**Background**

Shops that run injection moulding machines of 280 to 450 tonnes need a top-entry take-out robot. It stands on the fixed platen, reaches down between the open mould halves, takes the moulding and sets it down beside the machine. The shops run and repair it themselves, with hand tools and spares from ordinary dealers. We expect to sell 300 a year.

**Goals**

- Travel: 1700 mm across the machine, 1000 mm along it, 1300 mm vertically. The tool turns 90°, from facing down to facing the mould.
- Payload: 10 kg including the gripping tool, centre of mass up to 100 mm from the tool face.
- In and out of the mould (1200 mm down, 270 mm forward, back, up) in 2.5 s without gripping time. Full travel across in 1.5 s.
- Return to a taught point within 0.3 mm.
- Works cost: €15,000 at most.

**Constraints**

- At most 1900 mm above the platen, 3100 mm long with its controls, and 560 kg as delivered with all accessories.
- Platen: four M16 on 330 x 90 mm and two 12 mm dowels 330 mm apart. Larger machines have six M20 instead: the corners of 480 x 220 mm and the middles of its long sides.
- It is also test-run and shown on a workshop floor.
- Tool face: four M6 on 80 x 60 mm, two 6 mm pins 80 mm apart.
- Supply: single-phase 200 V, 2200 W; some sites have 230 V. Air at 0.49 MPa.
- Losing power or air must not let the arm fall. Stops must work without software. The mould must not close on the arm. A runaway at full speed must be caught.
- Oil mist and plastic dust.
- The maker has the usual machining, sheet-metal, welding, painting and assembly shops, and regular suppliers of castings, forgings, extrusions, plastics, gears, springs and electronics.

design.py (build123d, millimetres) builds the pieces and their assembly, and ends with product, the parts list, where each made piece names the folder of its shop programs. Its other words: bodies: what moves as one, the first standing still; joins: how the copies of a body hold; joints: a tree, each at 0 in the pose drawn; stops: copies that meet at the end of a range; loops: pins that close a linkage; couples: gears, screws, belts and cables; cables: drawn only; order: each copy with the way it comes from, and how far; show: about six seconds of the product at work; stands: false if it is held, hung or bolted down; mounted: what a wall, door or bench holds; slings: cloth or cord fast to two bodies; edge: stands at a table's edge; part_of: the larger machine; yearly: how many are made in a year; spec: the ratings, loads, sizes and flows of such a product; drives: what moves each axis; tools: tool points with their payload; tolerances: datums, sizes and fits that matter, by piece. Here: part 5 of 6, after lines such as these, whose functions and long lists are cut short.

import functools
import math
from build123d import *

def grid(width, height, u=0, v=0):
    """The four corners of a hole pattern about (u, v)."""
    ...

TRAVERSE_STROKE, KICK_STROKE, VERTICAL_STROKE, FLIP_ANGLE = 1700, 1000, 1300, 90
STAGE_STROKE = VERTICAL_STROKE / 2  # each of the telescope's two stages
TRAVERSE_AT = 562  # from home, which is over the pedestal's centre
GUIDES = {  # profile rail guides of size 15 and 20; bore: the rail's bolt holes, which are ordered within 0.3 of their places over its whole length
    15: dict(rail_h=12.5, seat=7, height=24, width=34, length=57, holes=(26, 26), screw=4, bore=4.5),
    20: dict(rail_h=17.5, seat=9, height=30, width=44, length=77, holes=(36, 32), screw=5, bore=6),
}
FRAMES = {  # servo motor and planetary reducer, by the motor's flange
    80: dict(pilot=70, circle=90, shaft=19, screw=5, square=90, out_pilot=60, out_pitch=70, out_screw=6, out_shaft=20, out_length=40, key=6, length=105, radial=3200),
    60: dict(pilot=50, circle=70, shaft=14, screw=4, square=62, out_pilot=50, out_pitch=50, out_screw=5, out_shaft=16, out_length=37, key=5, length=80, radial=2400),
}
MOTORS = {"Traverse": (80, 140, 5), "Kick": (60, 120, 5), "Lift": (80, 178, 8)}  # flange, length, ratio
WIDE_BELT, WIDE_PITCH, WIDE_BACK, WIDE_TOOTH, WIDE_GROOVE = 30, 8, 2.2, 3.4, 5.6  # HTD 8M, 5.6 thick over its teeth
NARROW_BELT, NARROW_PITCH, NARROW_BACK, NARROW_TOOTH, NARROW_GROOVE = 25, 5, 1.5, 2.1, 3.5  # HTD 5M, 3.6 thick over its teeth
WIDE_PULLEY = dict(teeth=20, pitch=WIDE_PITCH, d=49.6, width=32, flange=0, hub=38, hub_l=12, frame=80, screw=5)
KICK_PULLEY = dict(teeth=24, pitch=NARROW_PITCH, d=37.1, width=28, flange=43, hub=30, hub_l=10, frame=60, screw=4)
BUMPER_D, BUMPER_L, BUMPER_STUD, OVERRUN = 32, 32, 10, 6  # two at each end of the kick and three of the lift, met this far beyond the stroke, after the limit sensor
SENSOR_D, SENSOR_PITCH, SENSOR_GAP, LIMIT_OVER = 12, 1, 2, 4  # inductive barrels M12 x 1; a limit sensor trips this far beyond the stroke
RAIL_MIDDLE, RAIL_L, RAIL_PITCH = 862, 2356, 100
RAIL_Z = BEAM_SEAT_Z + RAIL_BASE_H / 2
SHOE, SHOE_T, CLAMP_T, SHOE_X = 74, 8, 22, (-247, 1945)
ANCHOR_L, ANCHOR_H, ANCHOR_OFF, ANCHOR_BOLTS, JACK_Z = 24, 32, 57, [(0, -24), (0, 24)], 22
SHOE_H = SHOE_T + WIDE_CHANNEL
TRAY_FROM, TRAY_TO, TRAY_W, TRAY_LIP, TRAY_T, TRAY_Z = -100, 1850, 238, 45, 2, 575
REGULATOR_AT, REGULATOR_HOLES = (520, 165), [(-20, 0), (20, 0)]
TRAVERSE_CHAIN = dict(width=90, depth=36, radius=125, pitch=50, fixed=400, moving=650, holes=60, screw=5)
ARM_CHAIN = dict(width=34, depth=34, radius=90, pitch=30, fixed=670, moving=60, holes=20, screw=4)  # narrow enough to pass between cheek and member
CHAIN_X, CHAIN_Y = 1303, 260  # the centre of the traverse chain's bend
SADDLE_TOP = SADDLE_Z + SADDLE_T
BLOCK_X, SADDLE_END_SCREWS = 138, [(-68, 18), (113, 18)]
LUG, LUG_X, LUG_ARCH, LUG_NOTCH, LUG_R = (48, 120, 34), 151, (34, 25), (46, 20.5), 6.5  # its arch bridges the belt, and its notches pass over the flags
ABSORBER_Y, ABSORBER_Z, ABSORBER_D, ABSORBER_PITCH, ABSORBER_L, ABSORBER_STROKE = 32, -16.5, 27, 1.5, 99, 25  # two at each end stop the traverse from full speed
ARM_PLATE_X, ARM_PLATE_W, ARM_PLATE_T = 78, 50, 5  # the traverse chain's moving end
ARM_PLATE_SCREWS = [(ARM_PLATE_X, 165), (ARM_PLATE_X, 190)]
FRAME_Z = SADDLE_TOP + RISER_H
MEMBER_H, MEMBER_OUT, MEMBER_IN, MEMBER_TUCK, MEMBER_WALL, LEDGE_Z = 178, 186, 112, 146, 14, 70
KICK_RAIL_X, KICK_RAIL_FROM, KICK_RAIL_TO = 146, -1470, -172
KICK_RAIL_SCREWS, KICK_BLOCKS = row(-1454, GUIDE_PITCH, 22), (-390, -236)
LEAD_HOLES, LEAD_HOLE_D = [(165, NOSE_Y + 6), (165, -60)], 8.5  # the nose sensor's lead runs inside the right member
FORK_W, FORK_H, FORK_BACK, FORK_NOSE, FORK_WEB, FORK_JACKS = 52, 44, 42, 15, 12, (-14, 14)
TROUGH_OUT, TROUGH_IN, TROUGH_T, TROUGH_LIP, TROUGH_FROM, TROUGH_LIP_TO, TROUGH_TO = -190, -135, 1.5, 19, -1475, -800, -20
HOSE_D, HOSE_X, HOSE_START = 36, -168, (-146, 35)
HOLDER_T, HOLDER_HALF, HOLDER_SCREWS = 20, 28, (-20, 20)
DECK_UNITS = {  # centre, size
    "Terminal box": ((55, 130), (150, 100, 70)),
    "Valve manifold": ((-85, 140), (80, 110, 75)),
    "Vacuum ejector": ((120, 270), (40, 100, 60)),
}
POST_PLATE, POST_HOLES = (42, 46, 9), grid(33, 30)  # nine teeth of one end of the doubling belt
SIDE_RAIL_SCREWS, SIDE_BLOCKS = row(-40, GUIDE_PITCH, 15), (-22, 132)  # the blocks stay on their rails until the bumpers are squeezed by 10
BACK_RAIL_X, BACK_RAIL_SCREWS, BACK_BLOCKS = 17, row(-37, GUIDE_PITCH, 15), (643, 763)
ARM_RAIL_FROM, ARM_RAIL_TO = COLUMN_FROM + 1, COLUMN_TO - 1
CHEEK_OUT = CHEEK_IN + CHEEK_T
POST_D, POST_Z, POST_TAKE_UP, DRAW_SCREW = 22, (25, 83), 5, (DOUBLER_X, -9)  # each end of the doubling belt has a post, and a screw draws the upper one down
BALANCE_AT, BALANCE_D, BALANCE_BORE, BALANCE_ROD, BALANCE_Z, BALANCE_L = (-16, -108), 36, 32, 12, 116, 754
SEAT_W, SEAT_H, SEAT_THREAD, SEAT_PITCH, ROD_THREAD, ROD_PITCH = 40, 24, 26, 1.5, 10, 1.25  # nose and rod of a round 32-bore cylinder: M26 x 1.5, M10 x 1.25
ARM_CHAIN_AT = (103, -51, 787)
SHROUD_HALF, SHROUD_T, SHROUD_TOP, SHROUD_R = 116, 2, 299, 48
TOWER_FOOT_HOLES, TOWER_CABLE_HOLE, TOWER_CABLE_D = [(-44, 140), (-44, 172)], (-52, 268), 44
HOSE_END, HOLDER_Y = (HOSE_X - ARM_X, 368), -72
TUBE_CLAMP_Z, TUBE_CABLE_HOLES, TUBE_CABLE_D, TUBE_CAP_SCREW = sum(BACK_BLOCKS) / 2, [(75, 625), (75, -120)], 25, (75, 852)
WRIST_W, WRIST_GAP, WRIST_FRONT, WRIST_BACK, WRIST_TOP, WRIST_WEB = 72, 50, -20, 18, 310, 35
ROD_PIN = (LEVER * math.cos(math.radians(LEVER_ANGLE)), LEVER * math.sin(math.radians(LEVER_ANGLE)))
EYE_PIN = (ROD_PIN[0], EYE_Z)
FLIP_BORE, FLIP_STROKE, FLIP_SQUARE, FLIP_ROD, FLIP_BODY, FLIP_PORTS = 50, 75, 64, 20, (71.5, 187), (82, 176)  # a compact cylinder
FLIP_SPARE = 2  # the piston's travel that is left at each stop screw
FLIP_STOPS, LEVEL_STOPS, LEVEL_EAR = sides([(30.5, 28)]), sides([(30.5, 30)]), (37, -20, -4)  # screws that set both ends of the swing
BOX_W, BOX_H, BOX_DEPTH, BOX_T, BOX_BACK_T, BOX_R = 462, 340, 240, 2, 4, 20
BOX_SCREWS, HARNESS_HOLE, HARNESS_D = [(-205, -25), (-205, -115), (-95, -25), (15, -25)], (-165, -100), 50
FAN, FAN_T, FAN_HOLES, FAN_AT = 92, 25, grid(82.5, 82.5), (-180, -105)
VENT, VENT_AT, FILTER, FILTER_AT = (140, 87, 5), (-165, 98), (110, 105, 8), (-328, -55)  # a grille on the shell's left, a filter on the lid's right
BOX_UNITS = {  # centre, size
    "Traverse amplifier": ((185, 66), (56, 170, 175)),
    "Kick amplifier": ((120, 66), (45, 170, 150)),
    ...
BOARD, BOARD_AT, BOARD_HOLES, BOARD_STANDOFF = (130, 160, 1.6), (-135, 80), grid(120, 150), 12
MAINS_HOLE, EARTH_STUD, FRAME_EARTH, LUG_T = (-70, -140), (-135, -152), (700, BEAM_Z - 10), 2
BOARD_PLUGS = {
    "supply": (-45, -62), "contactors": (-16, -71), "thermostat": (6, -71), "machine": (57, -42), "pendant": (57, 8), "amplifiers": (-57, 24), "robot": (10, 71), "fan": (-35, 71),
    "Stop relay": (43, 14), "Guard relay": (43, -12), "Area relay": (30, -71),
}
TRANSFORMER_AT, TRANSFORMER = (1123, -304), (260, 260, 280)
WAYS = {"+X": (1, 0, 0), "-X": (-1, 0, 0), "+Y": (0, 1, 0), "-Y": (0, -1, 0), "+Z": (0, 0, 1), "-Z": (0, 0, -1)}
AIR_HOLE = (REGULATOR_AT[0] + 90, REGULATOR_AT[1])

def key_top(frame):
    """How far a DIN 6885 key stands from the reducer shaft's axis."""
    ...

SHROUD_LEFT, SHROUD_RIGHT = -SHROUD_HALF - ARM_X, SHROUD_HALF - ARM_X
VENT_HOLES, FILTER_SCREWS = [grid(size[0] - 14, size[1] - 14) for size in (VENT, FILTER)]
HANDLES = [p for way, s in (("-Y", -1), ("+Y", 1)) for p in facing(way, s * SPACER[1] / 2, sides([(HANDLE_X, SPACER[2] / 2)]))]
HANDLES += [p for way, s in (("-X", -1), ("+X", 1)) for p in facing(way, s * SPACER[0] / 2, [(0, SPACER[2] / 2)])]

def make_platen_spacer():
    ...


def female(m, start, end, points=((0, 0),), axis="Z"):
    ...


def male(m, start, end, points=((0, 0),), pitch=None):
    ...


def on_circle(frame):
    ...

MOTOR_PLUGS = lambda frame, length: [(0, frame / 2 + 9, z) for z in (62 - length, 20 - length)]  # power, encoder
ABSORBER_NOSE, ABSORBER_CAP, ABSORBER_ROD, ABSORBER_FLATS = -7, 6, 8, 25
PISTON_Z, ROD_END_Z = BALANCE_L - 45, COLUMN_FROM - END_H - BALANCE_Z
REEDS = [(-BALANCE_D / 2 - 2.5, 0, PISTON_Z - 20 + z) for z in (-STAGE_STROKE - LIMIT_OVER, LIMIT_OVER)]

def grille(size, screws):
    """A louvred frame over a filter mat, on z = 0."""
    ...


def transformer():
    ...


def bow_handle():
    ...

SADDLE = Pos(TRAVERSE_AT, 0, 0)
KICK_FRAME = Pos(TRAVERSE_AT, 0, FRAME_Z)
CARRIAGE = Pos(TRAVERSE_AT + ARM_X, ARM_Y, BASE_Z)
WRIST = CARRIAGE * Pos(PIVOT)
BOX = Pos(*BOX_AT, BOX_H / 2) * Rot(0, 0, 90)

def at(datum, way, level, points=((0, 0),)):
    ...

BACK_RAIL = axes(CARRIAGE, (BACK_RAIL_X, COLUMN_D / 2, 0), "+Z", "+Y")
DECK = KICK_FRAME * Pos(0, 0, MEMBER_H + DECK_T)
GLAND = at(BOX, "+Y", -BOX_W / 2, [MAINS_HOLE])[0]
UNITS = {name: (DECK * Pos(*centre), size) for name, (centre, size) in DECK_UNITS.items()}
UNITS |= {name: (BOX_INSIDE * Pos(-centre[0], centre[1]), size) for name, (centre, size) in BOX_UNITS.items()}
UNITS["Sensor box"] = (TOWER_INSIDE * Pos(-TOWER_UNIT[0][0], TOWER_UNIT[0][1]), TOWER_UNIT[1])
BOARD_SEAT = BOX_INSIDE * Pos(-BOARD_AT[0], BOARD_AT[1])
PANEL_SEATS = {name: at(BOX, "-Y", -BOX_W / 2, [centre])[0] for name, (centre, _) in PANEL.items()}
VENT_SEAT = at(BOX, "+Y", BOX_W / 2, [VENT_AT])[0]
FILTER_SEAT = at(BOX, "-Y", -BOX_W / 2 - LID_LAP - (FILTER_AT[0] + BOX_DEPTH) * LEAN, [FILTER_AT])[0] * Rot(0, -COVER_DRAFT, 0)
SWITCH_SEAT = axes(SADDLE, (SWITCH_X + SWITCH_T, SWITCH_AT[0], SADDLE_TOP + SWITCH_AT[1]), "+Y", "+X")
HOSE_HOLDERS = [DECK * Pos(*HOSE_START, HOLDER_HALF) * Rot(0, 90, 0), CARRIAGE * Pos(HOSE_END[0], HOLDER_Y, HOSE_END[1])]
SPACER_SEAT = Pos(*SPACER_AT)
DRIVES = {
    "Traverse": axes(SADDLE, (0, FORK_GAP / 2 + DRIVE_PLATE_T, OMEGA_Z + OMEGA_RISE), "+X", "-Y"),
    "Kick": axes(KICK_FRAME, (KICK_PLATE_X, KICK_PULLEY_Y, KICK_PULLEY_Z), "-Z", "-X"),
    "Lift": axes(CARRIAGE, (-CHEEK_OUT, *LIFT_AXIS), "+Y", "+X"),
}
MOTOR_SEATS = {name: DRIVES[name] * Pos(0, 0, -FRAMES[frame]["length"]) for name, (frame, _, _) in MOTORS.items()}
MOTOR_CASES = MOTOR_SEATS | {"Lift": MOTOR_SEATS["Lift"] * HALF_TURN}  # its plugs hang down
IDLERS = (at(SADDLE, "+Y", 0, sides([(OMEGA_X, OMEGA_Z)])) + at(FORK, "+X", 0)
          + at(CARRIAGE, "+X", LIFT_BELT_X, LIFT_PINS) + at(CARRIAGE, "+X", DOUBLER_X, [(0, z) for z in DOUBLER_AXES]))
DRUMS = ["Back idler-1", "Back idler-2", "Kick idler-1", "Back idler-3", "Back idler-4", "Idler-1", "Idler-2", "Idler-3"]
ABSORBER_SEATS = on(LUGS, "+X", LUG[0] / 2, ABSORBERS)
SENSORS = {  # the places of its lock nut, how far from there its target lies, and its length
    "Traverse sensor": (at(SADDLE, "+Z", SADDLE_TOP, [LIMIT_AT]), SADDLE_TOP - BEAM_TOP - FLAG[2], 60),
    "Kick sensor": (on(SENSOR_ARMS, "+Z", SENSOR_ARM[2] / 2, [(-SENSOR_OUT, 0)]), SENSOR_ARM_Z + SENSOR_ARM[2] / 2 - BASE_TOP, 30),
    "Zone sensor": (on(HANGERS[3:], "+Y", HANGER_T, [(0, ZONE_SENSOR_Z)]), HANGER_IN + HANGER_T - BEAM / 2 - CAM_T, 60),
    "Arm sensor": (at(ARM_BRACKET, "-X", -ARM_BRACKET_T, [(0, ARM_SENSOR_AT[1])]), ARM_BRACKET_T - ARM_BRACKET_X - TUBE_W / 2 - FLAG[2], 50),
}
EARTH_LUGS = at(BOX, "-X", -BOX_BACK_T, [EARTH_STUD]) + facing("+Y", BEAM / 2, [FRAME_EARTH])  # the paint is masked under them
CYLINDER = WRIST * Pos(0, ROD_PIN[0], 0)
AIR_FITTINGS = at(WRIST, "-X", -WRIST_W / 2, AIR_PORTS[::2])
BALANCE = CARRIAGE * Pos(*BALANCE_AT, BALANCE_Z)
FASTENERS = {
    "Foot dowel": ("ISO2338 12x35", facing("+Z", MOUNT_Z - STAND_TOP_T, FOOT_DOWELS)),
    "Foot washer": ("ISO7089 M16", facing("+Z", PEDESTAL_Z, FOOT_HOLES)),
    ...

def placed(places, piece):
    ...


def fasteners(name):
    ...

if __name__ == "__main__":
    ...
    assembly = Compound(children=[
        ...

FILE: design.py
        VENT_SEAT * grille(VENT, VENT_HOLES),  # Vent grille-1
        FILTER_SEAT * grille(FILTER, FILTER_SCREWS),  # Lid filter-1

        Pos(*TRANSFORMER_AT) * transformer(),  # Transformer-1
        SPACER_SEAT * make_platen_spacer(),  # Platen spacer-1
        *placed([SPACER_SEAT * p for p in HANDLES], bow_handle()),  # Handle

        *fasteners("Foot dowel"),  # Foot dowel
        *fasteners("Foot washer"),  # Foot washer
        *fasteners("Foot bolt"),  # Foot bolt
        *fasteners("Traverse rail screw"),  # Traverse rail screw
        *fasteners("Rail base bolt"),  # Rail base bolt
        *fasteners("Flag screw"),  # Flag screw
        *fasteners("Tube flag screw"),  # Tube flag screw
        *fasteners("Cam screw"),  # Cam screw
        *fasteners("Beam screw"),  # Beam screw
        *fasteners("Saddle end screw"),  # Saddle end screw
        *fasteners("Anchor screw"),  # Anchor screw
        *fasteners("Shoe screw"),  # Shoe screw
        *fasteners("Hold-down washer"),  # Hold-down washer
        *fasteners("Hold-down screw"),  # Hold-down screw
        *fasteners("Jack screw"),  # Jack screw
        *fasteners("Jack nut"),  # Jack nut
        *fasteners("Beam cap screw"),  # Beam cap screw
        *fasteners("Tray screw"),  # Tray screw
        *fasteners("Regulator screw"),  # Regulator screw
        *fasteners("Hanger block screw"),  # Hanger block screw
        *fasteners("Hanger screw"),  # Hanger screw
        *fasteners("Lug screw"),  # Lug screw
        *fasteners("Lug dowel"),  # Lug dowel
        *fasteners("Pinch screw"),  # Pinch screw
        *fasteners("Skirt screw"),  # Skirt screw
        *fasteners("Traverse reducer screw"),  # Traverse reducer screw
        *fasteners("Traverse motor screw"),  # Traverse motor screw
        *fasteners("Pulley set screw"),  # Pulley set screw
        *fasteners("Drive plate screw"),  # Drive plate screw
        *fasteners("Chain arm screw"),  # Chain arm screw
        *fasteners("Tray chain screw"),  # Tray chain screw
        *fasteners("Tray chain nut"),  # Tray chain nut
        *fasteners("Saddle chain screw"),  # Saddle chain screw
        *fasteners("Switch bracket screw"),  # Switch bracket screw
        *fasteners("Switch screw"),  # Switch screw
        *fasteners("Member dowel"),  # Member dowel
        *fasteners("Member screw"),  # Member screw
        *fasteners("Kick rail screw"),  # Kick rail screw
        *fasteners("Nose plate screw"),  # Nose plate screw
        *fasteners("Tail plate screw"),  # Tail plate screw
        *fasteners("Kick plate screw"),  # Kick plate screw
        *fasteners("Kick reducer screw"),  # Kick reducer screw
        *fasteners("Kick motor screw"),  # Kick motor screw
        *fasteners("Kick set screw"),  # Kick set screw
        *fasteners("Fork jack screw"),  # Fork jack screw
        *fasteners("Fork jack nut"),  # Fork jack nut
        *fasteners("Pin set screw"),  # Pin set screw
        *fasteners("Sensor arm screw"),  # Sensor arm screw
        *fasteners("Hose set screw"),  # Hose set screw
        *fasteners("Stop screw"),  # Stop screw
        *fasteners("Nose cap screw"),  # Nose cap screw
        *fasteners("Trough screw"),  # Trough screw
        *fasteners("Flank screw"),  # Flank screw
        *fasteners("Deck screw"),  # Deck screw
        *fasteners("Deck unit screw"),  # Deck unit screw
        *fasteners("Deck holder screw"),  # Deck holder screw
        *fasteners("Hood screw"),  # Hood screw
        *fasteners("Base block screw"),  # Base block screw
        *fasteners("Kick clamp screw"),  # Kick clamp screw
        *fasteners("Arm bracket screw"),  # Arm bracket screw
        *fasteners("Cheek screw"),  # Cheek screw
        *fasteners("Cheek block screw"),  # Cheek block screw
        *fasteners("Lift reducer screw"),  # Lift reducer screw
        *fasteners("Lift motor screw"),  # Lift motor screw
        *fasteners("Shaft set screw"),  # Shaft set screw
        *fasteners("Lift jack screw"),  # Lift jack screw
        *fasteners("Lift jack nut"),  # Lift jack nut
        *fasteners("Post screw"),  # Post screw
        *fasteners("Post washer"),  # Post washer
        *fasteners("Draw screw"),  # Draw screw
        *fasteners("Seat screw"),  # Seat screw
        *fasteners("Front clamp screw"),  # Front clamp screw
        *fasteners("Back clamp screw"),  # Back clamp screw
        *fasteners("Packer screw"),  # Packer screw
        *fasteners("Side rail screw"),  # Side rail screw
        *fasteners("Back rail screw"),  # Back rail screw
        *fasteners("End dowel"),  # End dowel
        *fasteners("Foot end screw"),  # Foot end screw
        *fasteners("Head end screw"),  # Head end screw
        *fasteners("Lift clamp screw"),  # Lift clamp screw
        *fasteners("Rod nut"),  # Rod nut
        *fasteners("Tube block screw"),  # Tube block screw
        *fasteners("Tube cap screw"),  # Tube cap screw
        *fasteners("Fixed bracket screw"),  # Fixed bracket screw
        *fasteners("Moving bracket screw"),  # Moving bracket screw
        *fasteners("Arm chain screw"),  # Arm chain screw
        *fasteners("Arm chain nut"),  # Arm chain nut
        *fasteners("Shroud front screw"),  # Shroud front screw
        *fasteners("Shroud side screw"),  # Shroud side screw
        *fasteners("Tower foot screw"),  # Tower foot screw
        *fasteners("Holder screw"),  # Holder screw
        *fasteners("Sensor box screw"),  # Sensor box screw
        *fasteners("Tower cover screw"),  # Tower cover screw
        *fasteners("Wrist screw"),  # Wrist screw
        *fasteners("Wrist dowel"),  # Wrist dowel
        *fasteners("Pivot pin"),  # Pivot pin
        *fasteners("Eye pin"),  # Eye pin
        *fasteners("Rod pin"),  # Rod pin
        *fasteners("Tool plate screw"),  # Tool plate screw
        *fasteners("Tool dowel"),  # Tool dowel
        *fasteners("Flip stop"),  # Flip stop
        *fasteners("Flip stop nut"),  # Flip stop nut
        *fasteners("Level stop"),  # Level stop
        *fasteners("Level stop nut"),  # Level stop nut
        *fasteners("Bracket bolt"),  # Bracket bolt
        *fasteners("Box screw"),  # Box screw
        *fasteners("Box unit screw"),  # Box unit screw
        *fasteners("Earth stud"),  # Earth stud
        *fasteners("Frame earth stud"),  # Frame earth stud
        *fasteners("Board screw"),  # Board screw
        *fasteners("Socket screw"),  # Socket screw
        *fasteners("Socket nut"),  # Socket nut
        *fasteners("Fan screw"),  # Fan screw
        *fasteners("Grille screw"),  # Grille screw
        *fasteners("Grille nut"),  # Grille nut
        *fasteners("Lid front screw"),  # Lid front screw
        *fasteners("Lid front nut"),  # Lid front nut
        *fasteners("Lid screw"),  # Lid screw
        *fasteners("Handle screw"),  # Handle screw
    ])


# ================================================================ the product
def made(material, finish, *names):
    return {name: {"folder": name.lower().replace(" ", "_"), "material": material, "finish": finish} for name in names}


def bought(what, grams, material, finish, threads=None, **more):
    return {"bought": what, "grams": grams, "material": material, "finish": finish, **({"threads": threads} if threads else {}), **more}


def guide(axis, size, length, blocks):
    name, sizes = f"linear guide size {size}, {length:.0f} long, with {blocks} sealed blocks", GUIDES[size]
    return {
        f"{axis} rail": bought(name, round(length * {15: 1.15, 20: 2.2}[size]), "bearing steel 100Cr6", "steel"),
        f"{axis} block": bought(name, {15: 180, 20: 380}[size], "bearing steel 100Cr6", "steel", female(sizes["screw"], sizes["height"], sizes["height"] - 8, grid(*sizes["holes"]))),
    }


def servo(axis, rating, grams):
    frame, _, ratio = MOTORS[axis]
    sizes, name = FRAMES[frame], f"AC servo motor 200 V {rating}, 3000 rpm, high inertia, 17-bit absolute encoder"
    gear = f"planetary reducer {ratio}:1, frame {frame}, sealed, output in taper roller bearings for {sizes['radial']} N across the shaft"
    threads = female(sizes["out_screw"], 0, -14, grid(sizes["out_pitch"], sizes["out_pitch"])) + female(sizes["screw"], -sizes["length"], 14 - sizes["length"], on_circle(frame))
    weight = (frame / 80) ** 3
    return {
        f"{axis} motor": bought(name, grams, "aluminium A380", "black paint"),
        f"{axis} rotor": bought(name, {80: 1050, 60: 560}[frame], "steel C45", "steel"),
        f"{axis} reducer": bought(gear, round(2000 * weight), "steel C45", "steel", threads),
        f"{axis} reducer input": bought(gear, round(300 * weight), "steel C45", "steel"),
        f"{axis} reducer output": bought(gear, round(450 * weight), "steel C45", "steel"),
    }


def timing_pulley(sizes, belt, grams):
    frame, over_key = FRAMES[sizes["frame"]], [(0, (sizes["width"] + sizes["hub_l"]) / 2)]
    name = f"hobbed timing pulley HTD {sizes['teeth']}-{sizes['pitch']}M-{belt}, {'flanged, ' * bool(sizes['flange'])}bore {frame['out_shaft']} H7 with keyway"
    return bought(name, grams, "aluminium 7075-T6", ALUMINIUM, female(sizes["screw"], sizes["hub"] / 2, key_top(sizes["frame"]) + 0.3, over_key, "X"))


def inductive(name, what, grams):
    return {name: bought(f"inductive {what}, M12 x 1, 24 V, range 4 mm", grams, "brass C360", "steel", male(SENSOR_D, 0, SENSOR_GAP - SENSORS[name][1], pitch=SENSOR_PITCH))}


WHITE, IVORY, BLUE, ALUMINIUM, BELT = "#eeeff2 plastic", "#dcdbd2 paint", "#1d2b57 plastic", "aluminium", "#b5ad6a plastic"
TRAVERSE_BELT, LIFT_BELT = "open timing belt HTD 8M x 30, steel cord, 2512 long", "open timing belt HTD 8M x 30, steel cord, 1528 long"
BALANCER, FLIPPER = "air cylinder 32 x 690, 0.79 MPa, with two normally closed reed switches, 24 V 50 mA", "compact air cylinder 50 x 75, 0.79 MPa, rear eye, flow controls and two reed switches"
ABSORBER = "hydraulic shock absorber M27 x 1.5, stroke 25, 147 J, 0.05 to 5 m/s, with return spring and steel button"
SAFETY_RELAY, CONTACTOR = "safety relay 24 V, two channels, category 4, three contacts", "contactor 250 V 20 A with mirror contacts, coil 24 V with suppressor"
PIECES = {
    **made("mild steel S235", IVORY, "Stand post", "Gusset", "Stand top", "Pedestal foot", "Pedestal side", "Pedestal web", "Haunch floor", "Haunch tip", "Beam", "Box bracket"),
    **made("mild steel S235", "#2a2b2a paint", "Stand plate"),
    **made("mild steel S235", "zinc steel", "Flag", "Zone cam", "Lift clamp"),
    **made("steel DC01", "#e6e6e4 paint", "Chain tray", "Skirt", "Hose trough", "Box back", "Box shell", "Box floor"),
    **made("steel DC01", "zinc steel", "Deck", "Chain arm", "Switch bracket", "Fixed chain bracket", "Moving chain bracket", "Arm sensor bracket"),
    **made("aluminium 5052-H32", "#e2e3e2 paint", "Shroud wrap", "Shroud side", "Shroud rim"),
    **made("aluminium 5052-H32", ALUMINIUM, "Flank plate", "Kick packer"),
    **made("aluminium 6063-T6", ALUMINIUM, "Rail base", "Left member", "Right member", "First stage", "Second stage", "Riser", "Hood bar"),
    **made("aluminium 6061-T6", ALUMINIUM, "Belt shoe", "Belt clamp", "Belt anchor", "Hanger", "Saddle", "Stop lug", "Traverse motor plate", "Idler plate", "Nose plate", "Tail plate",
           "Kick motor plate", "Idler fork", "Stop block", "Sensor arm", "Carriage base", "Kick clamp", "Post clamp", "Doubler clamp", "Left cheek", "Right cheek", "Belt post", "Tension post", "Cylinder seat", "Tower foot",
           "Tower plate", "Hose holder", "Stage foot", "Stage head", "Rod plate", "Tube cap", "Clamp packer", "Wrist body", "Flip block", "Tool plate", "Platen spacer", "Back idler", "Idler", "Kick idler", "Idler spacer", "Long sleeve", "Short sleeve"),
    **made("steel C45", "blackened steel", "Lift shaft"),
    **made("hardened shaft steel", "steel", "Traverse pin", "Lift pin", "Fork pin"),
    **made("ABS", BLUE, "Beam cap", "Nose cap"),
    **made("ABS", WHITE, "Left hood", "Right hood", "Tower cover"),
    **made("ABS V0", WHITE, "Box lid"),
    **made("FR4", "green", "Control board"),
    **guide("Traverse", 20, RAIL_L, 2), **guide("Kick", 20, KICK_RAIL_TO - KICK_RAIL_FROM, 2),
    **guide("Side", 15, ARM_RAIL_TO - ARM_RAIL_FROM, 2), **guide("Back", 20, ARM_RAIL_TO - ARM_RAIL_FROM, 2),
    **servo("Traverse", "750 W 2.4 N m", 1800), **servo("Kick", "400 W 1.3 N m", 1000), **servo("Lift", "750 W 2.4 N m with 24 V spring brake of 2.4 N m", 2600),
    "Inner ring": {"bought": "BEARING 6002"},
    "Outer ring": {"bought": "BEARING 6002"},
    "Drive pulley": timing_pulley(WIDE_PULLEY, WIDE_BELT, 140),
    "Kick pulley": timing_pulley(KICK_PULLEY, NARROW_BELT, 75),
    "Shim": bought("shim ring 15 x 20 x 1", 1, "spring steel", "steel"),  # picked from 0.8 to 1.2, so that the idler turns freely
    "Key": bought("parallel key DIN 6885 A 6 x 6 x 32", 8, "steel C45", "steel"),
    "Pivot bush": bought("plain bush 12 x 14 x 15", 5, "sintered bronze", "bronze"),
    # Each of these two belts is one length, drawn in two parts: its straight run, and the loop that travels along it
    "Traverse belt": bought(TRAVERSE_BELT, 420, "TPU", BELT),
    "Traverse belt loop": bought(TRAVERSE_BELT, 50, "TPU", BELT),
    "Lift belt": bought(LIFT_BELT, 190, "TPU", BELT),
    "Lift belt loop": bought(LIFT_BELT, 95, "TPU", BELT),
    "Kick belt": bought("open timing belt HTD 5M x 25, steel cord, 3620 long", 390, "TPU", BELT),
    "Doubling belt": bought("open timing belt HTD 5M x 25, steel cord, 2085 long", 230, "TPU", BELT),
    "Traverse chain": bought("covered cable chain 90 x 36, R107, with end tongues and tie combs", 800, "PA6", "black plastic", flexible=True),
    "Arm chain": bought("covered cable chain 34 x 34, R73, with end tongues and tie combs", 300, "PA6", "black plastic", flexible=True),
    "Bumper": bought("urethane bumper 32 x 32, 90 Shore A, 33 J, with M8 stud", 45, "TPU", "black rubber", male(8, 0, -BUMPER_STUD)),
    "Shock absorber": bought(ABSORBER, 330, "steel C45", "blackened steel", male(ABSORBER_D, ABSORBER_NOSE, -LUG[0], pitch=ABSORBER_PITCH)),
    "Absorber plunger": bought(ABSORBER, 30, "steel C45", "chrome"),
    **inductive("Traverse sensor", "limit sensor, normally closed", 40), **inductive("Kick sensor", "limit sensor for all metals, normally closed", 25),
    **inductive("Zone sensor", "safety sensor with two outputs", 40), **inductive("Arm sensor", "safety sensor with two outputs", 35),
    "Switch block": bought("two digital pressure switches 24 V on one base: supply air and vacuum", 50, "zinc", "steel"),
    "Balance cylinder": bought(BALANCER, 1100, "stainless steel 304", "#8f8a80 paint", male(SEAT_THREAD, 0, -SEAT_H, pitch=SEAT_PITCH)),
    "Balance rod": bought(BALANCER, 900, "steel C45", "chrome", male(ROD_THREAD, ROD_END_Z, ROD_END_Z - 24, pitch=ROD_PITCH)),
    "Flip cylinder": bought(FLIPPER, 800, "aluminium 6063-T6", "#55565a paint"),
    "Flip rod": bought(FLIPPER, 380, "steel C45", "chrome"),
    "Air fitting": bought("push-in fitting M5, tube 6", 5, "brass C360", "steel", male(5, 0, -5)),
    "Filter regulator": bought("filter regulator 0.79 MPa with gauge, bracket and lockable dump valve", 750, "aluminium A380", "dark grey paint", female(5, 0, -6, REGULATOR_HOLES)),
    "Terminal box": bought("terminal box 24 V 3 A, an RS-485 input and output station with plugs for valves and sensors, and plain terminals for the safety leads", 800, "ABS V0", "grey plastic"),
    "Valve manifold": bought("valve manifold 24 V 1 W: flip 5/3 with closed centre, gripper 5/2 with detent, balance regulator with check valve", 900, "aluminium A380", ALUMINIUM),
    "Vacuum ejector": bought("vacuum ejector with 24 V valve", 300, "aluminium A380", "dark grey paint"),
    "Sensor box": bought("sensor distributor 24 V, five ports, each wired through", 150, "PA6-GF30", "grey plastic"),
    "Traverse amplifier": bought("servo amplifier 200 V 750 W, 4.4 A, peak 13.4 A, dynamic brake, two torque-off inputs", 1600, "PC-ABS V0", "dark grey plastic"),
    "Kick amplifier": bought("servo amplifier 200 V 400 W, 2.8 A, peak 8.5 A, dynamic brake, two torque-off inputs", 1000, "PC-ABS V0", "dark grey plastic"),
    "Lift amplifier": bought("servo amplifier 200 V 750 W, 4.4 A, peak 13.4 A, dynamic brake, two torque-off inputs, brake output", 1600, "PC-ABS V0", "dark grey plastic"),
    "Power supply": bought("power supply 200 V to 24 V 5 A", 700, "aluminium 5052-H32", ALUMINIUM),
    "Main switch": bought("main switch 250 V 25 A, two poles, enclosed, with a handle for padlocks", 180, "PA6-GF30 V0", "#b3261e plastic"),
    "Breaker": bought("two-pole circuit breaker 250 V 16 A", 260, "PA6-GF30 V0", "white plastic"),
    "Noise filter": bought("mains noise filter 250 V 16 A", 400, "steel DC01", "zinc steel"),
    "First contactor": bought(CONTACTOR, 420, "PA6-GF30 V0", "grey plastic"),
    "Second contactor": bought(CONTACTOR, 420, "PA6-GF30 V0", "grey plastic"),
    **{f"{name} relay": bought(SAFETY_RELAY, 190, "PA6-GF30 V0", "#d9b21e plastic") for name in ("Stop", "Guard", "Area")},
    "Braking resistor": bought("braking resistor 50 ohm 80 W with thermostat", 220, "aluminium 6063-T6", ALUMINIUM),
    "Machine socket": bought("moulding machine socket, 32 poles", 220, "aluminium A380", "grey paint"),
    "Pendant socket": bought("pendant socket, 20 poles: stop button, enabling switch, reset and data", 60, "aluminium A380", "grey paint"),
    "Mains gland": bought("cable grommet 20 x 12 with strain relief clamp", 8, "rubber", "black rubber"),
    "Harness grommet": bought("cable grommet 50 x 34", 14, "rubber", "black rubber"),
    "Tray grommet": bought("cable grommet 16 x 10", 1, "rubber", "black rubber"),
    "Tower grommet": bought("cable grommet 44 x 36", 7, "rubber", "black rubber"),
    "Tube grommet": bought("cable grommet 25 x 19 for a wall of 6", 3, "rubber", "black rubber"),
    "Earth lug": bought("ring terminals M4 on a toothed washer", 0.9, "copper", "steel"),
    "Rivet nut": bought("blind rivet nut M4 with flat head", 1.2, "steel DC01", "zinc steel", female(4, 0.5, -8)),
    "Fan": bought("fan 92 x 25, 24 V 2 W", 95, "PBT-GF30", "black plastic", female(4, 0, FAN_T, FAN_HOLES)),
    "Fan guard": bought("fan guard 92 with filter", 50, "ABS", "black plastic"),
    "Vent grille": bought("vent grille 140 x 87", 45, "ABS V0", "grey plastic"),
    "Lid filter": bought("inlet grille 110 x 105 with filter mat", 60, "ABS V0", "black plastic"),

    "Board standoff": bought("hexagon standoff M3 x 12, male and female", 3, "brass C360", "brass", male(3, 0, -BOX_BACK_T) + female(3, BOARD_STANDOFF, BOARD_STANDOFF - 7.5)),
    "Shroud standoff": bought("hexagon standoff M4 x 47, male and female", 16, "brass C360", "steel",
                              male(4, 0, -8) + female(4, SHROUD_RIGHT - SHROUD_T - CHEEK_OUT, SHROUD_RIGHT - SHROUD_T - CHEEK_OUT - 10)),
    "Transformer": bought("transformer 230 V to 200 V, 3 kVA, in its case", 36000, "steel DC01", "#6f777b paint"),
    "Handle": bought("bow handle 170", 55, "PA6-GF30", "black plastic"),
    **{name: {"bought": kind} for name, (kind, _) in FASTENERS.items()},
    "Rail base bolt": bought(f"hexagon flange bolt {FASTENERS['Rail base bolt'][0]}", 21, "bolt steel 23MnB4", "zinc steel", male(8, 0, -35)),
    "Pivot pin": bought(f"hardened dowel pin {FASTENERS['Pivot pin'][0]}, in tolerance h6", 62, "bearing steel 100Cr6", "steel"),  # the bushes close as they are pressed in, and would bind on m6
    **{name: bought(f"hardened dowel pin {FASTENERS[name][0]}", grams, "bearing steel 100Cr6", "steel") for name, grams in (("Eye pin", 43), ("Rod pin", 28))},
}
PIECES["Belt clamp"]["threads"] = female(8, SHOE / 2, SHOE / 2 - 26, [(0, JACK_Z - SHOE_H)], "X")
PIECES["Belt post"]["threads"] = female(6, POST_PLATE[1] / 2, -POST_PLATE[1] / 2, [DRAW_SCREW])
PIECES["Idler fork"]["threads"] = female(6, -FORK_BACK, FORK_WEB - FORK_BACK, [(0, z) for z in FORK_JACKS], "Y")
PIECES["Wrist body"]["threads"] = female(6, WRIST_FRONT, WRIST_FRONT + 13, FLIP_STOPS, "Y") + female(5, *LEVEL_EAR[1:], LEVEL_STOPS)


def copies(name, *numbers):
    """The copies of that name: those numbered, or all of a fastener."""
    return [f"{name}-{k}" for k in numbers or range(1, len(FASTENERS[name][1]) + 1)]


def first(*names):
    return [f"{name}-1" for name in names]


def every(*names):
    return [copy for name in names for copy in copies(name)]


def rings(kind, *idlers):
    return [f"{kind} ring-{2 * k - side}" for k in idlers for side in (1, 0)]


def turning(axis):
    return first(f"{axis} rotor", f"{axis} reducer input")


SHAFT_BEARING = 2 * len(IDLERS) + 1
BODIES = {
    "frame": [],
    "kick frame": [
        *first("Saddle", "Traverse motor plate", "Idler plate", "Traverse belt loop", "Chain arm", "Switch bracket", "Switch block", "Traverse sensor", "Zone sensor", "Traverse motor", "Traverse reducer",
               "Left member", "Right member", "Nose plate", "Tail plate", "Nose cap", "Kick motor plate", "Idler fork", "Fork pin", "Pin set screw", "Kick belt",
               "Hose trough", "Deck", "Hose holder", "Hose set screw", "Left hood", "Right hood", "Kick motor", "Kick reducer", *DECK_UNITS),
        *[c for name in ("Skirt", "Stop lug", "Traverse pin", "Riser", "Kick rail", "Flank plate", "Hood bar", "Stop block", "Sensor arm", "Kick sensor") for c in copies(name, 1, 2)],
        *[c for name in ("Hanger", "Traverse block", "Shock absorber", "Bumper") for c in copies(name, 1, 2, 3, 4)],
        *copies("Shim", *range(1, 7)), *rings("Inner", 1, 2, 3), *copies("Idler spacer", 1, 2, 3),
        *every("Hanger block screw", "Hanger screw", "Lug screw", "Lug dowel", "Pinch screw", "Skirt screw", "Saddle end screw", "Traverse reducer screw", "Traverse motor screw", "Drive plate screw", "Chain arm screw", "Saddle chain screw",
               "Switch bracket screw", "Switch screw", "Member dowel", "Member screw", "Kick rail screw", "Nose plate screw", "Tail plate screw", "Kick plate screw", "Kick reducer screw", "Stop screw",
               "Kick motor screw", "Fork jack screw", "Fork jack nut", "Sensor arm screw", "Nose cap screw", "Trough screw", "Flank screw", "Deck screw", "Deck unit screw", "Deck holder screw", "Hood screw"),
    ],
    "carriage": [
        *first("Carriage base", "Kick packer", "Kick clamp", "Arm sensor bracket", "Arm sensor", "Left cheek", "Right cheek", "Lift motor", "Lift reducer", "Lift belt loop", "Belt post", "Tension post",
               "Cylinder seat", "Balance cylinder", "Fixed chain bracket", "Arm chain", "Shroud wrap", "Shroud side", "Shroud rim", "Shroud standoff", "Tower foot", "Tower plate", "Tower grommet",
               "Sensor box", "Tower cover"),
        "Hose holder-2", "Hose set screw-2", *[c for name in ("Post clamp", "Arm chain screw", "Arm chain nut") for c in copies(name, 1, 2)],
        *[c for name in ("Lift pin", "Long sleeve", "Short sleeve") for c in copies(name, 1, 2, 3)],
        *copies("Kick block", 1, 2, 3, 4), *copies("Side block", 1, 2, 3, 4), *rings("Inner", 4, 5, 6), *copies("Idler spacer", 4, 5, 6), f"Outer ring-{SHAFT_BEARING}",
        *every("Base block screw", "Kick clamp screw", "Arm bracket screw", "Cheek screw", "Cheek block screw", "Lift reducer screw", "Lift motor screw", "Lift jack screw", "Lift jack nut",
               "Post washer", "Post screw", "Draw screw", "Seat screw", "Front clamp screw", "Fixed bracket screw", "Shroud front screw", "Shroud side screw", "Tower foot screw", "Holder screw",
               "Sensor box screw", "Tower cover screw"),
    ],
    "first stage": [
        *first("First stage", "Back rail", "Lift belt", "Doubling belt", "Rod plate", "Balance rod", "Stage foot", "Stage head"), *copies("Bumper", *range(5, 11)),
        *[c for name in ("Side rail", "Lift clamp") for c in copies(name, 1, 2)],
        *copies("Fork pin", 2, 3), *copies("Pin set screw", 2, 3), *copies("Shim", 7, 8, 9, 10), *rings("Inner", 7, 8), *copies("Idler spacer", 7, 8),
        *every("Side rail screw", "Back rail screw", "End dowel", "Foot end screw", "Head end screw", "Lift clamp screw", "Rod nut"),
    ],
    "second stage": [
        *first("Second stage", "Tube cap", "Doubler clamp", "Clamp packer", "Moving chain bracket", "Wrist body"), "Flag-3",
        *copies("Back block", 1, 2), *copies("Tube grommet", 1, 2, 3), *copies("Arm chain screw", 3, 4), *copies("Arm chain nut", 3, 4), *copies("Air fitting", 1, 2),
        *every("Back clamp screw", "Packer screw", "Tube block screw", "Tube cap screw", "Tube flag screw", "Moving bracket screw", "Wrist dowel", "Wrist screw", "Pivot pin", "Eye pin",
               "Flip stop", "Flip stop nut", "Level stop", "Level stop nut"),
    ],
    "tool": [*first("Flip block", "Tool plate", "Rod pin"), *copies("Pivot bush", 1, 2), *every("Tool dowel", "Tool plate screw")],
    "flip cylinder": ["Flip cylinder-1"],
    "flip rod": ["Flip rod-1"],
    "traverse pulley": first("Drive pulley", "Pulley set screw", "Traverse reducer output"),
    "kick pulley": first("Kick pulley", "Kick set screw", "Kick reducer output"),
    "lift pulley": ["Drive pulley-2", "Pulley set screw-2", f"Inner ring-{SHAFT_BEARING}", *first("Lift shaft", "Key", "Shaft set screw", "Lift reducer output")],
    **{f"{axis.lower()} rotor": turning(axis) for axis in MOTORS},
    **{f"idler {k}": [drum, *rings("Outer", k)] for k, drum in enumerate(DRUMS, 1)},
    **{f"plunger {k}": [f"Absorber plunger-{k}"] for k in (1, 2, 3, 4)},
}

STAND_WELDS = [("Stand plate-1", f"Stand post-{k}") for k in (1, 2)] + [("Stand top-1", f"Stand post-{k}") for k in (1, 2)]
STAND_WELDS += [(f"Gusset-{k}", other) for k in (1, 2, 3, 4) for other in ("Stand plate-1", f"Stand post-{(k + 1) // 2}")]
PEDESTAL_WELDS = [(side, other) for side in copies("Pedestal side", 1, 2) for other in first("Pedestal foot", "Pedestal web", "Haunch floor", "Haunch tip", "Beam")] + [("Pedestal side-1", "Pedestal web-2")]
SHEET_WELDS = [("Shroud wrap-1", "Shroud side-1"), ("Shroud wrap-1", "Shroud rim-1"), ("Box shell-1", "Box back-1"), ("Box shell-1", "Box floor-1"), ("Box back-1", "Box floor-1")]
PRESS_FITS = [(drum, r) for k, drum in enumerate(DRUMS, 1) for r in rings("Outer", k)]
PRESS_FITS += [(dowel, f"{seat}-1") for name, seat in (("Foot", "Stand top"), ("Member", "Saddle"), ("Lug", "Saddle"), ("End", "First stage"), ("Wrist", "Second stage"), ("Tool", "Flip block")) for dowel in copies(f"{name} dowel")]
PRESS_FITS += [(f"Inner ring-{SHAFT_BEARING}", "Lift shaft-1"), ("Pivot pin-1", "Wrist body-1"),
               ("Eye pin-1", "Wrist body-1"), ("Rod pin-1", "Flip block-1"), ("Pivot bush-1", "Flip block-1"), ("Pivot bush-2", "Flip block-1")]


def spot(datum, *xyz):
    return [round(v, 3) for v in (datum * Pos(*xyz)).position]


def way_of(place, local=(0, 0, 1)):
    return [round(v, 4) + 0.0 for v in (place * Pos(local)).position - place.position]


def hinge(name, parent, place, **more):
    return {"name": name, "type": "hinge", "on": parent, "moves": name, "at": spot(place, 0, 0, 0), "axis": way_of(place), **more}


def slide(name, parent, child, where, way, start, end, **more):
    return {"name": name, "type": "slide", "on": parent, "moves": child, "at": where, "axis": WAYS[way], "range": [start, end], **more}


DRIVE_BODIES = {"Traverse": "kick frame", "Kick": "kick frame", "Lift": "carriage"}
IDLER_BODIES = ["kick frame"] * 3 + ["carriage"] * 3 + ["first stage"] * 2
JOINTS = [
    slide("traverse", "frame", "kick frame", [TRAVERSE_AT, 0, RAIL_Z], "+X", -TRAVERSE_AT, TRAVERSE_STROKE - TRAVERSE_AT),
    slide("kick", "kick frame", "carriage", spot(KICK_FRAME, 0, sum(KICK_BLOCKS) / 2, LEDGE_Z + 12), "-Y", 0, KICK_STROKE),
    # The tool moves twice as far as the first stage. On its stand the arm must first kick out past the control box; on a machine it needn't
    slide("vertical", "carriage", "first stage", spot(CARRIAGE, 0, 0, sum(SIDE_BLOCKS) / 2), "-Z", 0, STAGE_STROKE, after={"kick": 680}),
    slide("telescope", "first stage", "second stage", spot(BACK_RAIL, sum(BACK_BLOCKS) / 2, 0, 12), "-Z", 0, STAGE_STROKE),
    {"name": "flip", "type": "hinge", "on": "second stage", "moves": "tool", "at": spot(WRIST, 0, 0, 0), "axis": [-1, 0, 0], "range": [0, FLIP_ANGLE]},
    hinge("flip cylinder", "second stage", at(WRIST, "+X", 0, [EYE_PIN])[0]),
    slide("flip piston", "flip cylinder", "flip rod", spot(CYLINDER, 0, 0, FLIP_BODY[0]), "-Z", -FLIP_SPARE, FLIP_STROKE - FLIP_SPARE),
    *[slide(f"plunger {k}", "kick frame", f"plunger {k}", spot(seat, 0, 0, ABSORBER_NOSE), "+X" if k < 3 else "-X", 0, ABSORBER_STROKE) for k, seat in enumerate(ABSORBER_SEATS, 1)],
    *[hinge(f"{axis.lower()} pulley", body, DRIVES[axis]) for axis, body in DRIVE_BODIES.items()],
    *[hinge(f"{axis.lower()} rotor", body, MOTOR_SEATS[axis]) for axis, body in DRIVE_BODIES.items()],
    *[hinge(f"idler {k + 1}", body, place) for k, (body, place) in enumerate(zip(IDLER_BODIES, IDLERS))],
]
WIDE_TURN, KICK_TURN = WIDE_PULLEY["teeth"] * WIDE_PITCH, KICK_PULLEY["teeth"] * NARROW_PITCH  # mm of belt a turn
COUPLES = [
    {"follows": "traverse pulley", "drive": "traverse", "ratio": 360 / WIDE_TURN, "between": ["Drive pulley-1", "Traverse belt-1"], "belt": "Traverse belt loop-1"},
    *[{"follows": f"idler {k}", "drive": "traverse", "between": [DRUMS[k - 1], "Traverse belt-1"], "friction": True} for k in (1, 2)],
    {"follows": "kick pulley", "drive": "kick", "ratio": 360 / KICK_TURN, "between": ["Kick pulley-1", "Kick clamp-1"], "belt": "Kick belt-1"},
    {"follows": "idler 3", "drive": "kick pulley", "between": ["Kick idler-1", "Kick pulley-1"], "belt": "Kick belt-1"},
    {"follows": "lift pulley", "drive": "vertical", "ratio": 360 / WIDE_TURN, "between": ["Drive pulley-2", "Lift belt-1"], "belt": "Lift belt loop-1"},
    *[{"follows": f"idler {k}", "drive": "vertical", "between": [DRUMS[k - 1], "Lift belt-1"], "friction": True} for k in (4, 5)],
    {"follows": "idler 6", "drive": "lift pulley", "between": ["Idler-1", "Drive pulley-2"], "belt": "Lift belt loop-1"},
    {"follows": "telescope", "drive": "vertical", "ratio": 1, "between": ["Doubler clamp-1", "Post clamp-1"], "belt": "Doubling belt-1"},
    {"follows": "idler 7", "drive": "idler 8", "between": ["Idler-2", "Idler-3"], "belt": "Doubling belt-1"},  # both also turn as the arm extends
    *[{"follows": f"{axis.lower()} rotor", "drive": f"{axis.lower()} pulley", "ratio": ratio, "between": first(f"{axis} reducer input", f"{axis} reducer output"), "unit": True}
      for axis, (_, _, ratio) in MOTORS.items()],
]
GEAR_EFFICIENCY, MOTOR_RPM, AIR_MPA = 0.95, 3000, 0.49


def servo_drive(joint, axis, rated, peak, turn, **more):
    """The belt's pull in newtons, and its speed, from the motor's torques in N m."""
    ratio = MOTORS[axis][2]
    pull = ratio * GEAR_EFFICIENCY * math.tau * 1000 / turn
    return {"joint": joint, "by": first(f"{axis} motor", f"{axis} rotor"), "rated": int(rated * pull), "peak": int(peak * pull), "speed": MOTOR_RPM / 60 / ratio * turn, **more}


FLIP_TORQUE = int(AIR_MPA * math.pi * FLIP_BORE**2 / 4 * ROD_PIN[0] / 1000)  # at the start of the swing, where the lever is shortest


def via(body, datum, *corners):
    """Corners of a cable's way on one body; a fourth number is the bend's radius."""
    return [(body, (datum * Pos(c[:3])).position, c[3] if len(c) > 3 else 0) for c in corners]


def in_bundle(corners, slot, count=7, spread=10.5):
    """The way of one cable of a round bundle: slot 0 is its core, the others lie round it."""
    ways = [(b[1] - a[1]).normalized() for a, b in zip(corners, corners[1:])]
    off = Plane((0, 0, 0), z_dir=ways[0]).x_dir.rotate(Axis((0, 0, 0), ways[0]), 360 * slot / count) * (spread if slot else 0)
    way = []
    for (body, p, radius), a, b in zip(corners, ways[:1] + ways, ways + ways[-1:]):
        mitre = off - a * (off.dot(b) / (1 + a.dot(b)))
        way.append((body, p + mitre, radius and radius - off.dot((b - a * a.dot(b)).normalized())))
        off = mitre - b * mitre.dot(b)
    return way


def cable(d, finish, corners):
    """A cable along the corners, each rounded with four diameters unless it has a radius of its own."""
    legs = [b[1] - a[1] for a, b in zip(corners, corners[1:])]
    stations = [(corners[0][0], corners[0][1], legs[0].normalized())]
    for k, ((body, p, radius), a, b) in enumerate(zip(corners[1:], legs, legs[1:])):
        room = min((p - stations[-1][1]).length, b.length * (0.9 if k == len(legs) - 2 or radius else 0.5))
        reach = min((radius or 4 * d) * math.tan(math.radians(a.get_angle(b)) / 2), room)
        stations += [s for s in ((body, p - a.normalized() * reach, a.normalized()), (body, p + b.normalized() * reach, b.normalized())) if (s[1] - stations[-1][1]).length > 2]
    stations.append((corners[-1][0], corners[-1][1], legs[-1].normalized()))
    return {"d": d, "finish": finish, "through": [[body, [round(v, 1) for v in p], [round(v, 3) for v in way]] for body, p, way in stations]}


def terminal(name, k, rise):
    """From terminal or port k (0 to 4) of a unit straight out, to that height over the unit's feet."""
    place, (_, length, height) = UNITS[name]
    body = "frame" if name in BOX_UNITS else "kick frame" if name in DECK_UNITS else "carriage"
    return via(body, place, *[(0, 0.15 * length * (k - 2), z) for z in (height - 4, rise)])


def board_plug(name, rise):
    return via("frame", BOARD_SEAT * Pos(*BOARD_PLUGS[name]), (0, 0, BOARD_STANDOFF + BOARD[2]), (0, 0, rise))


def motor_plug(axis, k, stand_off):
    """Straight into a motor's power (0) or encoder (1) plug."""
    x, y, z = MOTOR_PLUGS(*MOTORS[axis][:2])[k]
    return via(DRIVE_BODIES[axis], MOTOR_CASES[axis], (x, y + 7 + stand_off, z), (x, y + 7, z))


def jumper(d, finish, source, sink):
    return cable(d, finish, source + sink[::-1])


def trunk(slot, rise):
    """From the control box up onto the tray and through the traverse chain, then up into the kick frame."""
    bend = TRAVERSE_CHAIN["radius"] - TRAVERSE_CHAIN["depth"] / 2
    low, high = TRAY_Z + TRAVERSE_CHAIN["depth"] / 2, SADDLE_TOP - TRAVERSE_CHAIN["depth"] / 2
    return in_bundle(via("frame", BOX, (-260, *HARNESS_HOLE), (250, *HARNESS_HOLE))
                     + via("frame", Pos(), (420, 370, 20), (420, 370, low), (420, CHAIN_Y, low), (CHAIN_X + bend, CHAIN_Y, low, bend), (CHAIN_X + bend, CHAIN_Y, high, bend))
                     + via("kick frame", SADDLE, (-72, CHAIN_Y, high, 45), (-72, CHAIN_Y, FRAME_Z + rise)), slot)


HOSE_LOW = MEMBER_H + TROUGH_T + HOSE_D / 2 + 1
HOSE_WAY = (via("kick frame", HOSE_HOLDERS[0], (0, HOLDER_T / 2, 0), (0, -50, 0, 200)) + via("kick frame", KICK_FRAME, (HOSE_X, -150, HOSE_LOW, 200), (HOSE_X, -720, HOSE_LOW, 600))
            + via("carriage", CARRIAGE, (HOSE_END[0], -760, 100, 150), (HOSE_END[0], -760, 336, 78), (HOSE_END[0], -430, 298, 400), (HOSE_END[0], -180, HOSE_END[1], 250))
            + via("carriage", HOSE_HOLDERS[1], (0, HOLDER_T / 2, 0)))


def through_hose(slot, drop):
    """From under the left hood through the hose, and down inside the tower."""
    return in_bundle(via("kick frame", DECK, (HOSE_START[0], 240, 150), (HOSE_START[0], 240, HOLDER_HALF, 42)) + HOSE_WAY[1:-1]
                     + via("carriage", CARRIAGE, (HOSE_END[0], -5, HOSE_END[1], 38), (-190, -5, 312, 40), (-190, -5, drop)), slot)


def down_the_arm(slot):
    """From the tower across the carriage, through the arm's chain and down inside the second stage."""
    (x, y, top), (hole_y, hole_z), (inlet, outlet) = ARM_CHAIN_AT, TOWER_CABLE_HOLE, TUBE_CABLE_HOLES
    bend = ARM_CHAIN["radius"] - ARM_CHAIN["depth"] / 2
    return in_bundle(via("carriage", CARRIAGE, (-160, hole_y, hole_z), (-86, hole_y, hole_z), (-86, -174, hole_z + 2), (x, -174, hole_z + 2), (x, -174, 45, 25), (x, y - bend, 45, 25))
                     + via("first stage", CARRIAGE, (x, y - bend, top + bend, bend), (x, y + bend, top + bend, bend))
                     + via("second stage", CARRIAGE, (x, y + bend, inlet[1] + 45), (x, *inlet), (0, *inlet), (0, *outlet)), slot, 5, 6.2)


def to_cylinder(x, port):
    y, z = TUBE_CABLE_HOLES[1]
    return via("second stage", CARRIAGE, (x, y, z - (x - 68) / 2)) + via("flip cylinder", CYLINDER, (x, *port[1:]), port)


def to_tool(k):
    x, (y, z) = -78 + 7 * k, TUBE_CABLE_HOLES[1]
    return via("second stage", CARRIAGE, (x, y + 7 * k - 3, z)) + via("second stage", AIR_FITTINGS[k], (0, 0, -x - WRIST_W / 2), (0, 0, 4))


def up_to(name, k, x, y):
    """Through the deck's window to terminal or port k of a unit."""
    rise = 110 + 8 * k
    return via("kick frame", DECK, (x, y, -22), (x, y, rise)) + terminal(name, k, rise)[::-1]


def from_switches(k, x):
    """From the pressure switches along the saddle's edge, and in under the right member."""
    side, back, level = 192 + 5 * k, 210 + 5 * k, SADDLE_TOP + 12
    return via("kick frame", SWITCH_SEAT, (28, 5 * k - 10, 12), (60, 5 * k - 10, 12)) + via("kick frame", SADDLE, (side, -30, level), (side, back, level), (x, back, level))


def sensor_lead(name, k, rise):
    """Straight out of a sensor's tail."""
    places, target, length = SENSORS[name]
    tail = length + SENSOR_GAP - target
    return via("carriage" if name == "Arm sensor" else "kick frame", places[k], (0, 0, tail), (0, 0, tail + rise))


def earth_lug(k, rise):
    return via("frame", EARTH_LUGS[k], (0, 0, 4), (0, 0, rise))


BLACK, GREY, YELLOW, BROWN, EARTH = "black rubber", "grey rubber", "#d9b21e plastic", "#6b3a1e plastic", "#3f9a2c plastic"
# Rails: 230 V mains - transformer - 200 V 11 A - lockable main switch - breaker - noise filter - two contactors in series - three amplifiers;
#        200 V from the filter - power supply - 24 V 5 A - control board (5 V 1 A on board), safety relays, coils, sensors, gripper valve, ejector, fan;
#        24 V through a closing contact of each contactor - "drives on" 1 A - the amplifiers' torque-off inputs, the lift brake, the flip valve.
# Traverse motor (4.4 A, peak 13.4), kick motor (2.8 A, peak 8.5), lift motor (4.4 A, peak 13.4): each from its amplifier, 4 x 1.25 mm2, d 8.
# Lift brake (24 V 0.4 A): "drives on" through the lift amplifier's brake output, two more cores in that motor's cable. Encoders (5 V): each to its amplifier, d 6.
# Stop buttons: the pendant's and the machine's, two channels, into the stop relay. It latches, and takes the pendant's reset only if both contactors'
#        mirror contacts are shut. Two more poles of the pendant's button go straight out to the machine.
# Guard: the machine's two contacts, bridged for teaching by the pendant's enabling switch, into the guard relay.
# Each contactor's coil runs through a contact of both relays; the first also through the braking resistor's thermostat, the second through the board's limit relay.
#        When they drop, the motors are braked on their windings, the lift brake sets and the flip valve shuts; the gripper keeps its hold.
# The ends of the strokes: software limits on the absolute encoders; then the traverse sensor, both kick sensors and the balance cylinder's reed switches,
#        in series at the terminal box, which hold the limit relay in with 5 mA (a key on the pendant bridges them to drive off); then shock absorbers and bumpers.
# Mould area free: the arm sensor (second stage raised) or the zone sensor (clear of the mould), two channels each, wired through to the area relay.
#        Its contacts lie in series with the board's "mould area free" and "mould may close".
# Valves and pressure switches: terminal box, and its I/O cable to the board's "robot" plug. Arm sensor, reed and wrist switches: sensor box, and its cable to the terminal box.
# Fan: the board's "fan" plug. Braking resistor: lift amplifier, whose DC link the other two share.
# Earth: mains cable - box stud - beam stud - saddle; each motor by the fourth core of its cable. Cores and plugs aren't drawn one by one
# Air, 0.49 MPa: lockable dump valve - filter regulator - valve manifold - flip, balance, gripper, ejector.
# The site's fused mains go into the transformer's lower gland, its air into the dump valve, and the pendant into its socket
CABLES = [
    cable(10, BLACK, via("frame", Pos(*TRANSFORMER_AT), (144, 85, 195), (215, 85, 195), (215, 250, 6), (-100, 350, 6)) + via("frame", GLAND, (0, 0, -70), (0, 0, 50))
          + via("frame", BOX, (-140, -150, MAINS_HOLE[1] + 30), (-140, -150, 60)) + via("frame", PANEL_SEATS["Main switch"], (0, -12, -60), (0, -12, 0))),
    cable(6, BROWN, via("frame", PANEL_SEATS["Main switch"], (0, 12, 0), (0, 12, -60)) + via("frame", BOX, (-215, -100, -30), (-215, 150, -60)) + terminal("Breaker", 2, 215)[::-1]),
    cable(3, EARTH, via("frame", GLAND, (0, 0, 8), (20, 8, 60)) + earth_lug(0, 40)[::-1]),
    cable(3, EARTH, earth_lug(0, 256) + trunk(0, 0)[:5] + via("frame", Pos(), (560, CHAIN_Y, TRAY_Z + 18)) + earth_lug(1, 25)[::-1]),
    cable(3, EARTH, earth_lug(1, 25) + via("frame", Pos(), (800, CHAIN_Y - 28, TRAY_Z + 18)) + [(body, p - Vector(0, 28, 0), r) for body, p, r in trunk(0, 0)[5:7]]
          + via("kick frame", SADDLE, (40, CHAIN_Y - 28, SADDLE_TOP - TRAVERSE_CHAIN["depth"] / 2), (40, CHAIN_Y - 28, SADDLE_TOP + 8), (ARM_PLATE_X - 4, ARM_PLATE_SCREWS[1][1] + 4, SADDLE_TOP + 8))),
    *[jumper(6, BROWN, terminal(a, 4, 135), terminal(b, 0, 135)) for a, b in (("Breaker", "Noise filter"), ("Noise filter", "First contactor"), ("First contactor", "Second contactor"))],
    *[jumper(6, BROWN, terminal("Second contactor", 2 + k, 230 - 8 * k), terminal(f"{axis} amplifier", 0, 230 - 8 * k)) for k, axis in enumerate(MOTORS)],
    jumper(5, BROWN, terminal("Noise filter", 3, 200), terminal("Power supply", 0, 200)),
    jumper(5, BROWN, terminal("Lift amplifier", 1, 240), terminal("Braking resistor", 4, 240)),
    *[jumper(5, BROWN, terminal("Kick amplifier", 1, 198), terminal(f"{axis} amplifier", 1, 198)) for axis in ("Traverse", "Lift")],
    jumper(5, GREY, terminal("Power supply", 4, 150), board_plug("supply", 150)),
    *[jumper(3, GREY, board_plug("contactors", rise), terminal(name, 1, rise)) for name, rise in (("First contactor", 160), ("Second contactor", 168))],
    jumper(3, GREY, board_plug("thermostat", 70), terminal("Braking resistor", 3, 70)),
    *[jumper(6, GREY, board_plug(name, rise), terminal(name, 3, rise)) for name, rise in (("Stop relay", 176), ("Guard relay", 184), ("Area relay", 192))],
    *[jumper(4, GREY, board_plug("amplifiers", 200 + 6 * k), terminal(f"{axis} amplifier", 4, 200 + 6 * k)) for k, axis in enumerate(MOTORS)],
    *[jumper(7, GREY, board_plug(plug, 96), via("frame", PANEL_SEATS[name], (0, 0, 0), (0, 0, -35))) for plug, name in (("machine", "Machine socket"), ("pendant", "Pendant socket"))],
    jumper(3, BLACK, board_plug("fan", 120), via("frame", BOX, (FAN_AT[0] + 40, 14 - BOX_W / 2, FAN_AT[1] + FAN / 2), (FAN_AT[0] + 40, 14 - BOX_W / 2, -25))),
    cable(8, BLACK, terminal("Traverse amplifier", 2, 265) + trunk(1, 160) + motor_plug("Traverse", 0, 63)),
    cable(6, BLACK, terminal("Traverse amplifier", 3, 275) + trunk(2, 130) + motor_plug("Traverse", 1, 33)),
    cable(8, BLACK, terminal("Kick amplifier", 2, 255) + trunk(3, 118) + motor_plug("Kick", 0, 36)),
    cable(6, BLACK, terminal("Kick amplifier", 3, 285) + trunk(4, 108) + motor_plug("Kick", 1, 72)),
    cable(8, BLACK, terminal("Lift amplifier", 2, 250) + trunk(5, 330) + through_hose(1, 108) + motor_plug("Lift", 0, 41)),
    cable(6, BLACK, terminal("Lift amplifier", 3, 295) + trunk(6, 330) + through_hose(2, 100) + motor_plug("Lift", 1, 49)),
    cable(8, GREY, board_plug("robot", 257) + trunk(7, 340) + terminal("Terminal box", 4, 160)[::-1]),
    cable(8, BLACK, via("frame", Pos(*AIR_HOLE, TRAY_Z), (-45, 0, -104), (0, 0, -104), (0, 0, 40), (140, CHAIN_Y - AIR_HOLE[1], 18)) + trunk(0, 300)[5:]
          + terminal("Valve manifold", 4, 120)[::-1]),
    cable(4, BLACK, sensor_lead("Traverse sensor", 0, 164) + up_to("Terminal box", 0, -25, 232)),
    cable(4, BLACK, sensor_lead("Kick sensor", 0, 14) + via("kick frame", KICK_FRAME, (150, -60, 166)) + up_to("Terminal box", 1, 40, 232)),
    cable(3, BLACK, sensor_lead("Kick sensor", 1, 14)
          + via("kick frame", KICK_FRAME, *[(*LEAD_HOLES[k], z) for k, z in ((0, 166), (0, 48), (1, 48), (1, 156))]) + up_to("Terminal box", 1, 32, 232)),
    cable(4, BLACK, sensor_lead("Zone sensor", 0, 42) + via("kick frame", SADDLE, (BLOCK_X, 209, SADDLE_TOP + 17), (50, 244, SADDLE_TOP + 17)) + up_to("Terminal box", 0, 50, 244)),
    cable(4, BLACK, from_switches(0, 49) + up_to("Valve manifold", 4, 49, 232)),
    cable(4, GREY, from_switches(1, 55) + up_to("Terminal box", 2, 55, 232)),
    cable(4, BLACK, from_switches(2, 62) + up_to("Vacuum ejector", 3, 62, 236)),
    jumper(5, GREY, terminal("Terminal box", 3, 100), terminal("Valve manifold", 0, 100)),
    jumper(4, GREY, terminal("Terminal box", 3, 108), terminal("Vacuum ejector", 0, 108)),
    jumper(6, BLACK, terminal("Valve manifold", 4, 140), terminal("Vacuum ejector", 2, 140)),
    cable(HOSE_D, "black plastic", HOSE_WAY),  # the corrugated hose that carries the next six and the lift motor's two; it keeps its length and rolls in the trough
    cable(6, GREY, terminal("Terminal box", 4, 150) + through_hose(3, 197) + terminal("Sensor box", 3, 0)[:1]),
    cable(6, BLACK, terminal("Valve manifold", 0, 150) + through_hose(0, 268) + down_the_arm(0)[:3] + via("carriage", BALANCE, (0, -66, 154), (0, -66, 14), (0, -BALANCE_D / 2 - 8, 14))),
    cable(6, YELLOW, terminal("Valve manifold", 1, 150) + through_hose(4, 268) + down_the_arm(1) + to_cylinder(68, (FLIP_SQUARE / 2 + 10, 0, FLIP_PORTS[1]))),
    cable(6, BLACK, terminal("Valve manifold", 2, 150) + through_hose(5, 268) + down_the_arm(2) + to_cylinder(75, (FLIP_SQUARE / 2 + 10, 0, FLIP_PORTS[0]))),
    cable(6, YELLOW, terminal("Valve manifold", 3, 150) + through_hose(6, 268) + down_the_arm(3) + to_tool(0)),
    cable(6, BLACK, terminal("Vacuum ejector", 4, 150) + through_hose(7, 268) + down_the_arm(4) + to_tool(1)),
    cable(4, BLACK, terminal("Sensor box", 1, 58) + down_the_arm(5) + to_cylinder(61, (FLIP_SQUARE / 2 + 3, 20, 130))),
    *[cable(3, BLACK, terminal("Sensor box", 0, 48) + via("carriage", CARRIAGE, (-170, TOWER_CABLE_HOLE[0] + 4 * k, 282), (-50, TOWER_CABLE_HOLE[0] + 4 * k, 282))
            + via("carriage", BALANCE, (-34, 0, 166), (x, y, 166 + 45 * way), (x, y, z + 24 * (way < 0)))) for k, (way, (x, y, z)) in enumerate(zip((-1, 1), REEDS))],
    cable(4, BLACK, sensor_lead("Arm sensor", 0, 16) + via("carriage", CARRIAGE, (-130, 20, 104), (-186, 0, 108)) + terminal("Sensor box", 2, 60)[::-1]),
]


def put(way, travel, *names):
    return {"put": list(names), "from": WAYS[way] if isinstance(way, str) else way, "travel": travel}


def start(*names):
    return {"put": list(names)}


def led(path, *names):
    return {"put": list(names), "path": path}


def threaded(*names):
    return {"put": list(names), "in_place": "threaded"}
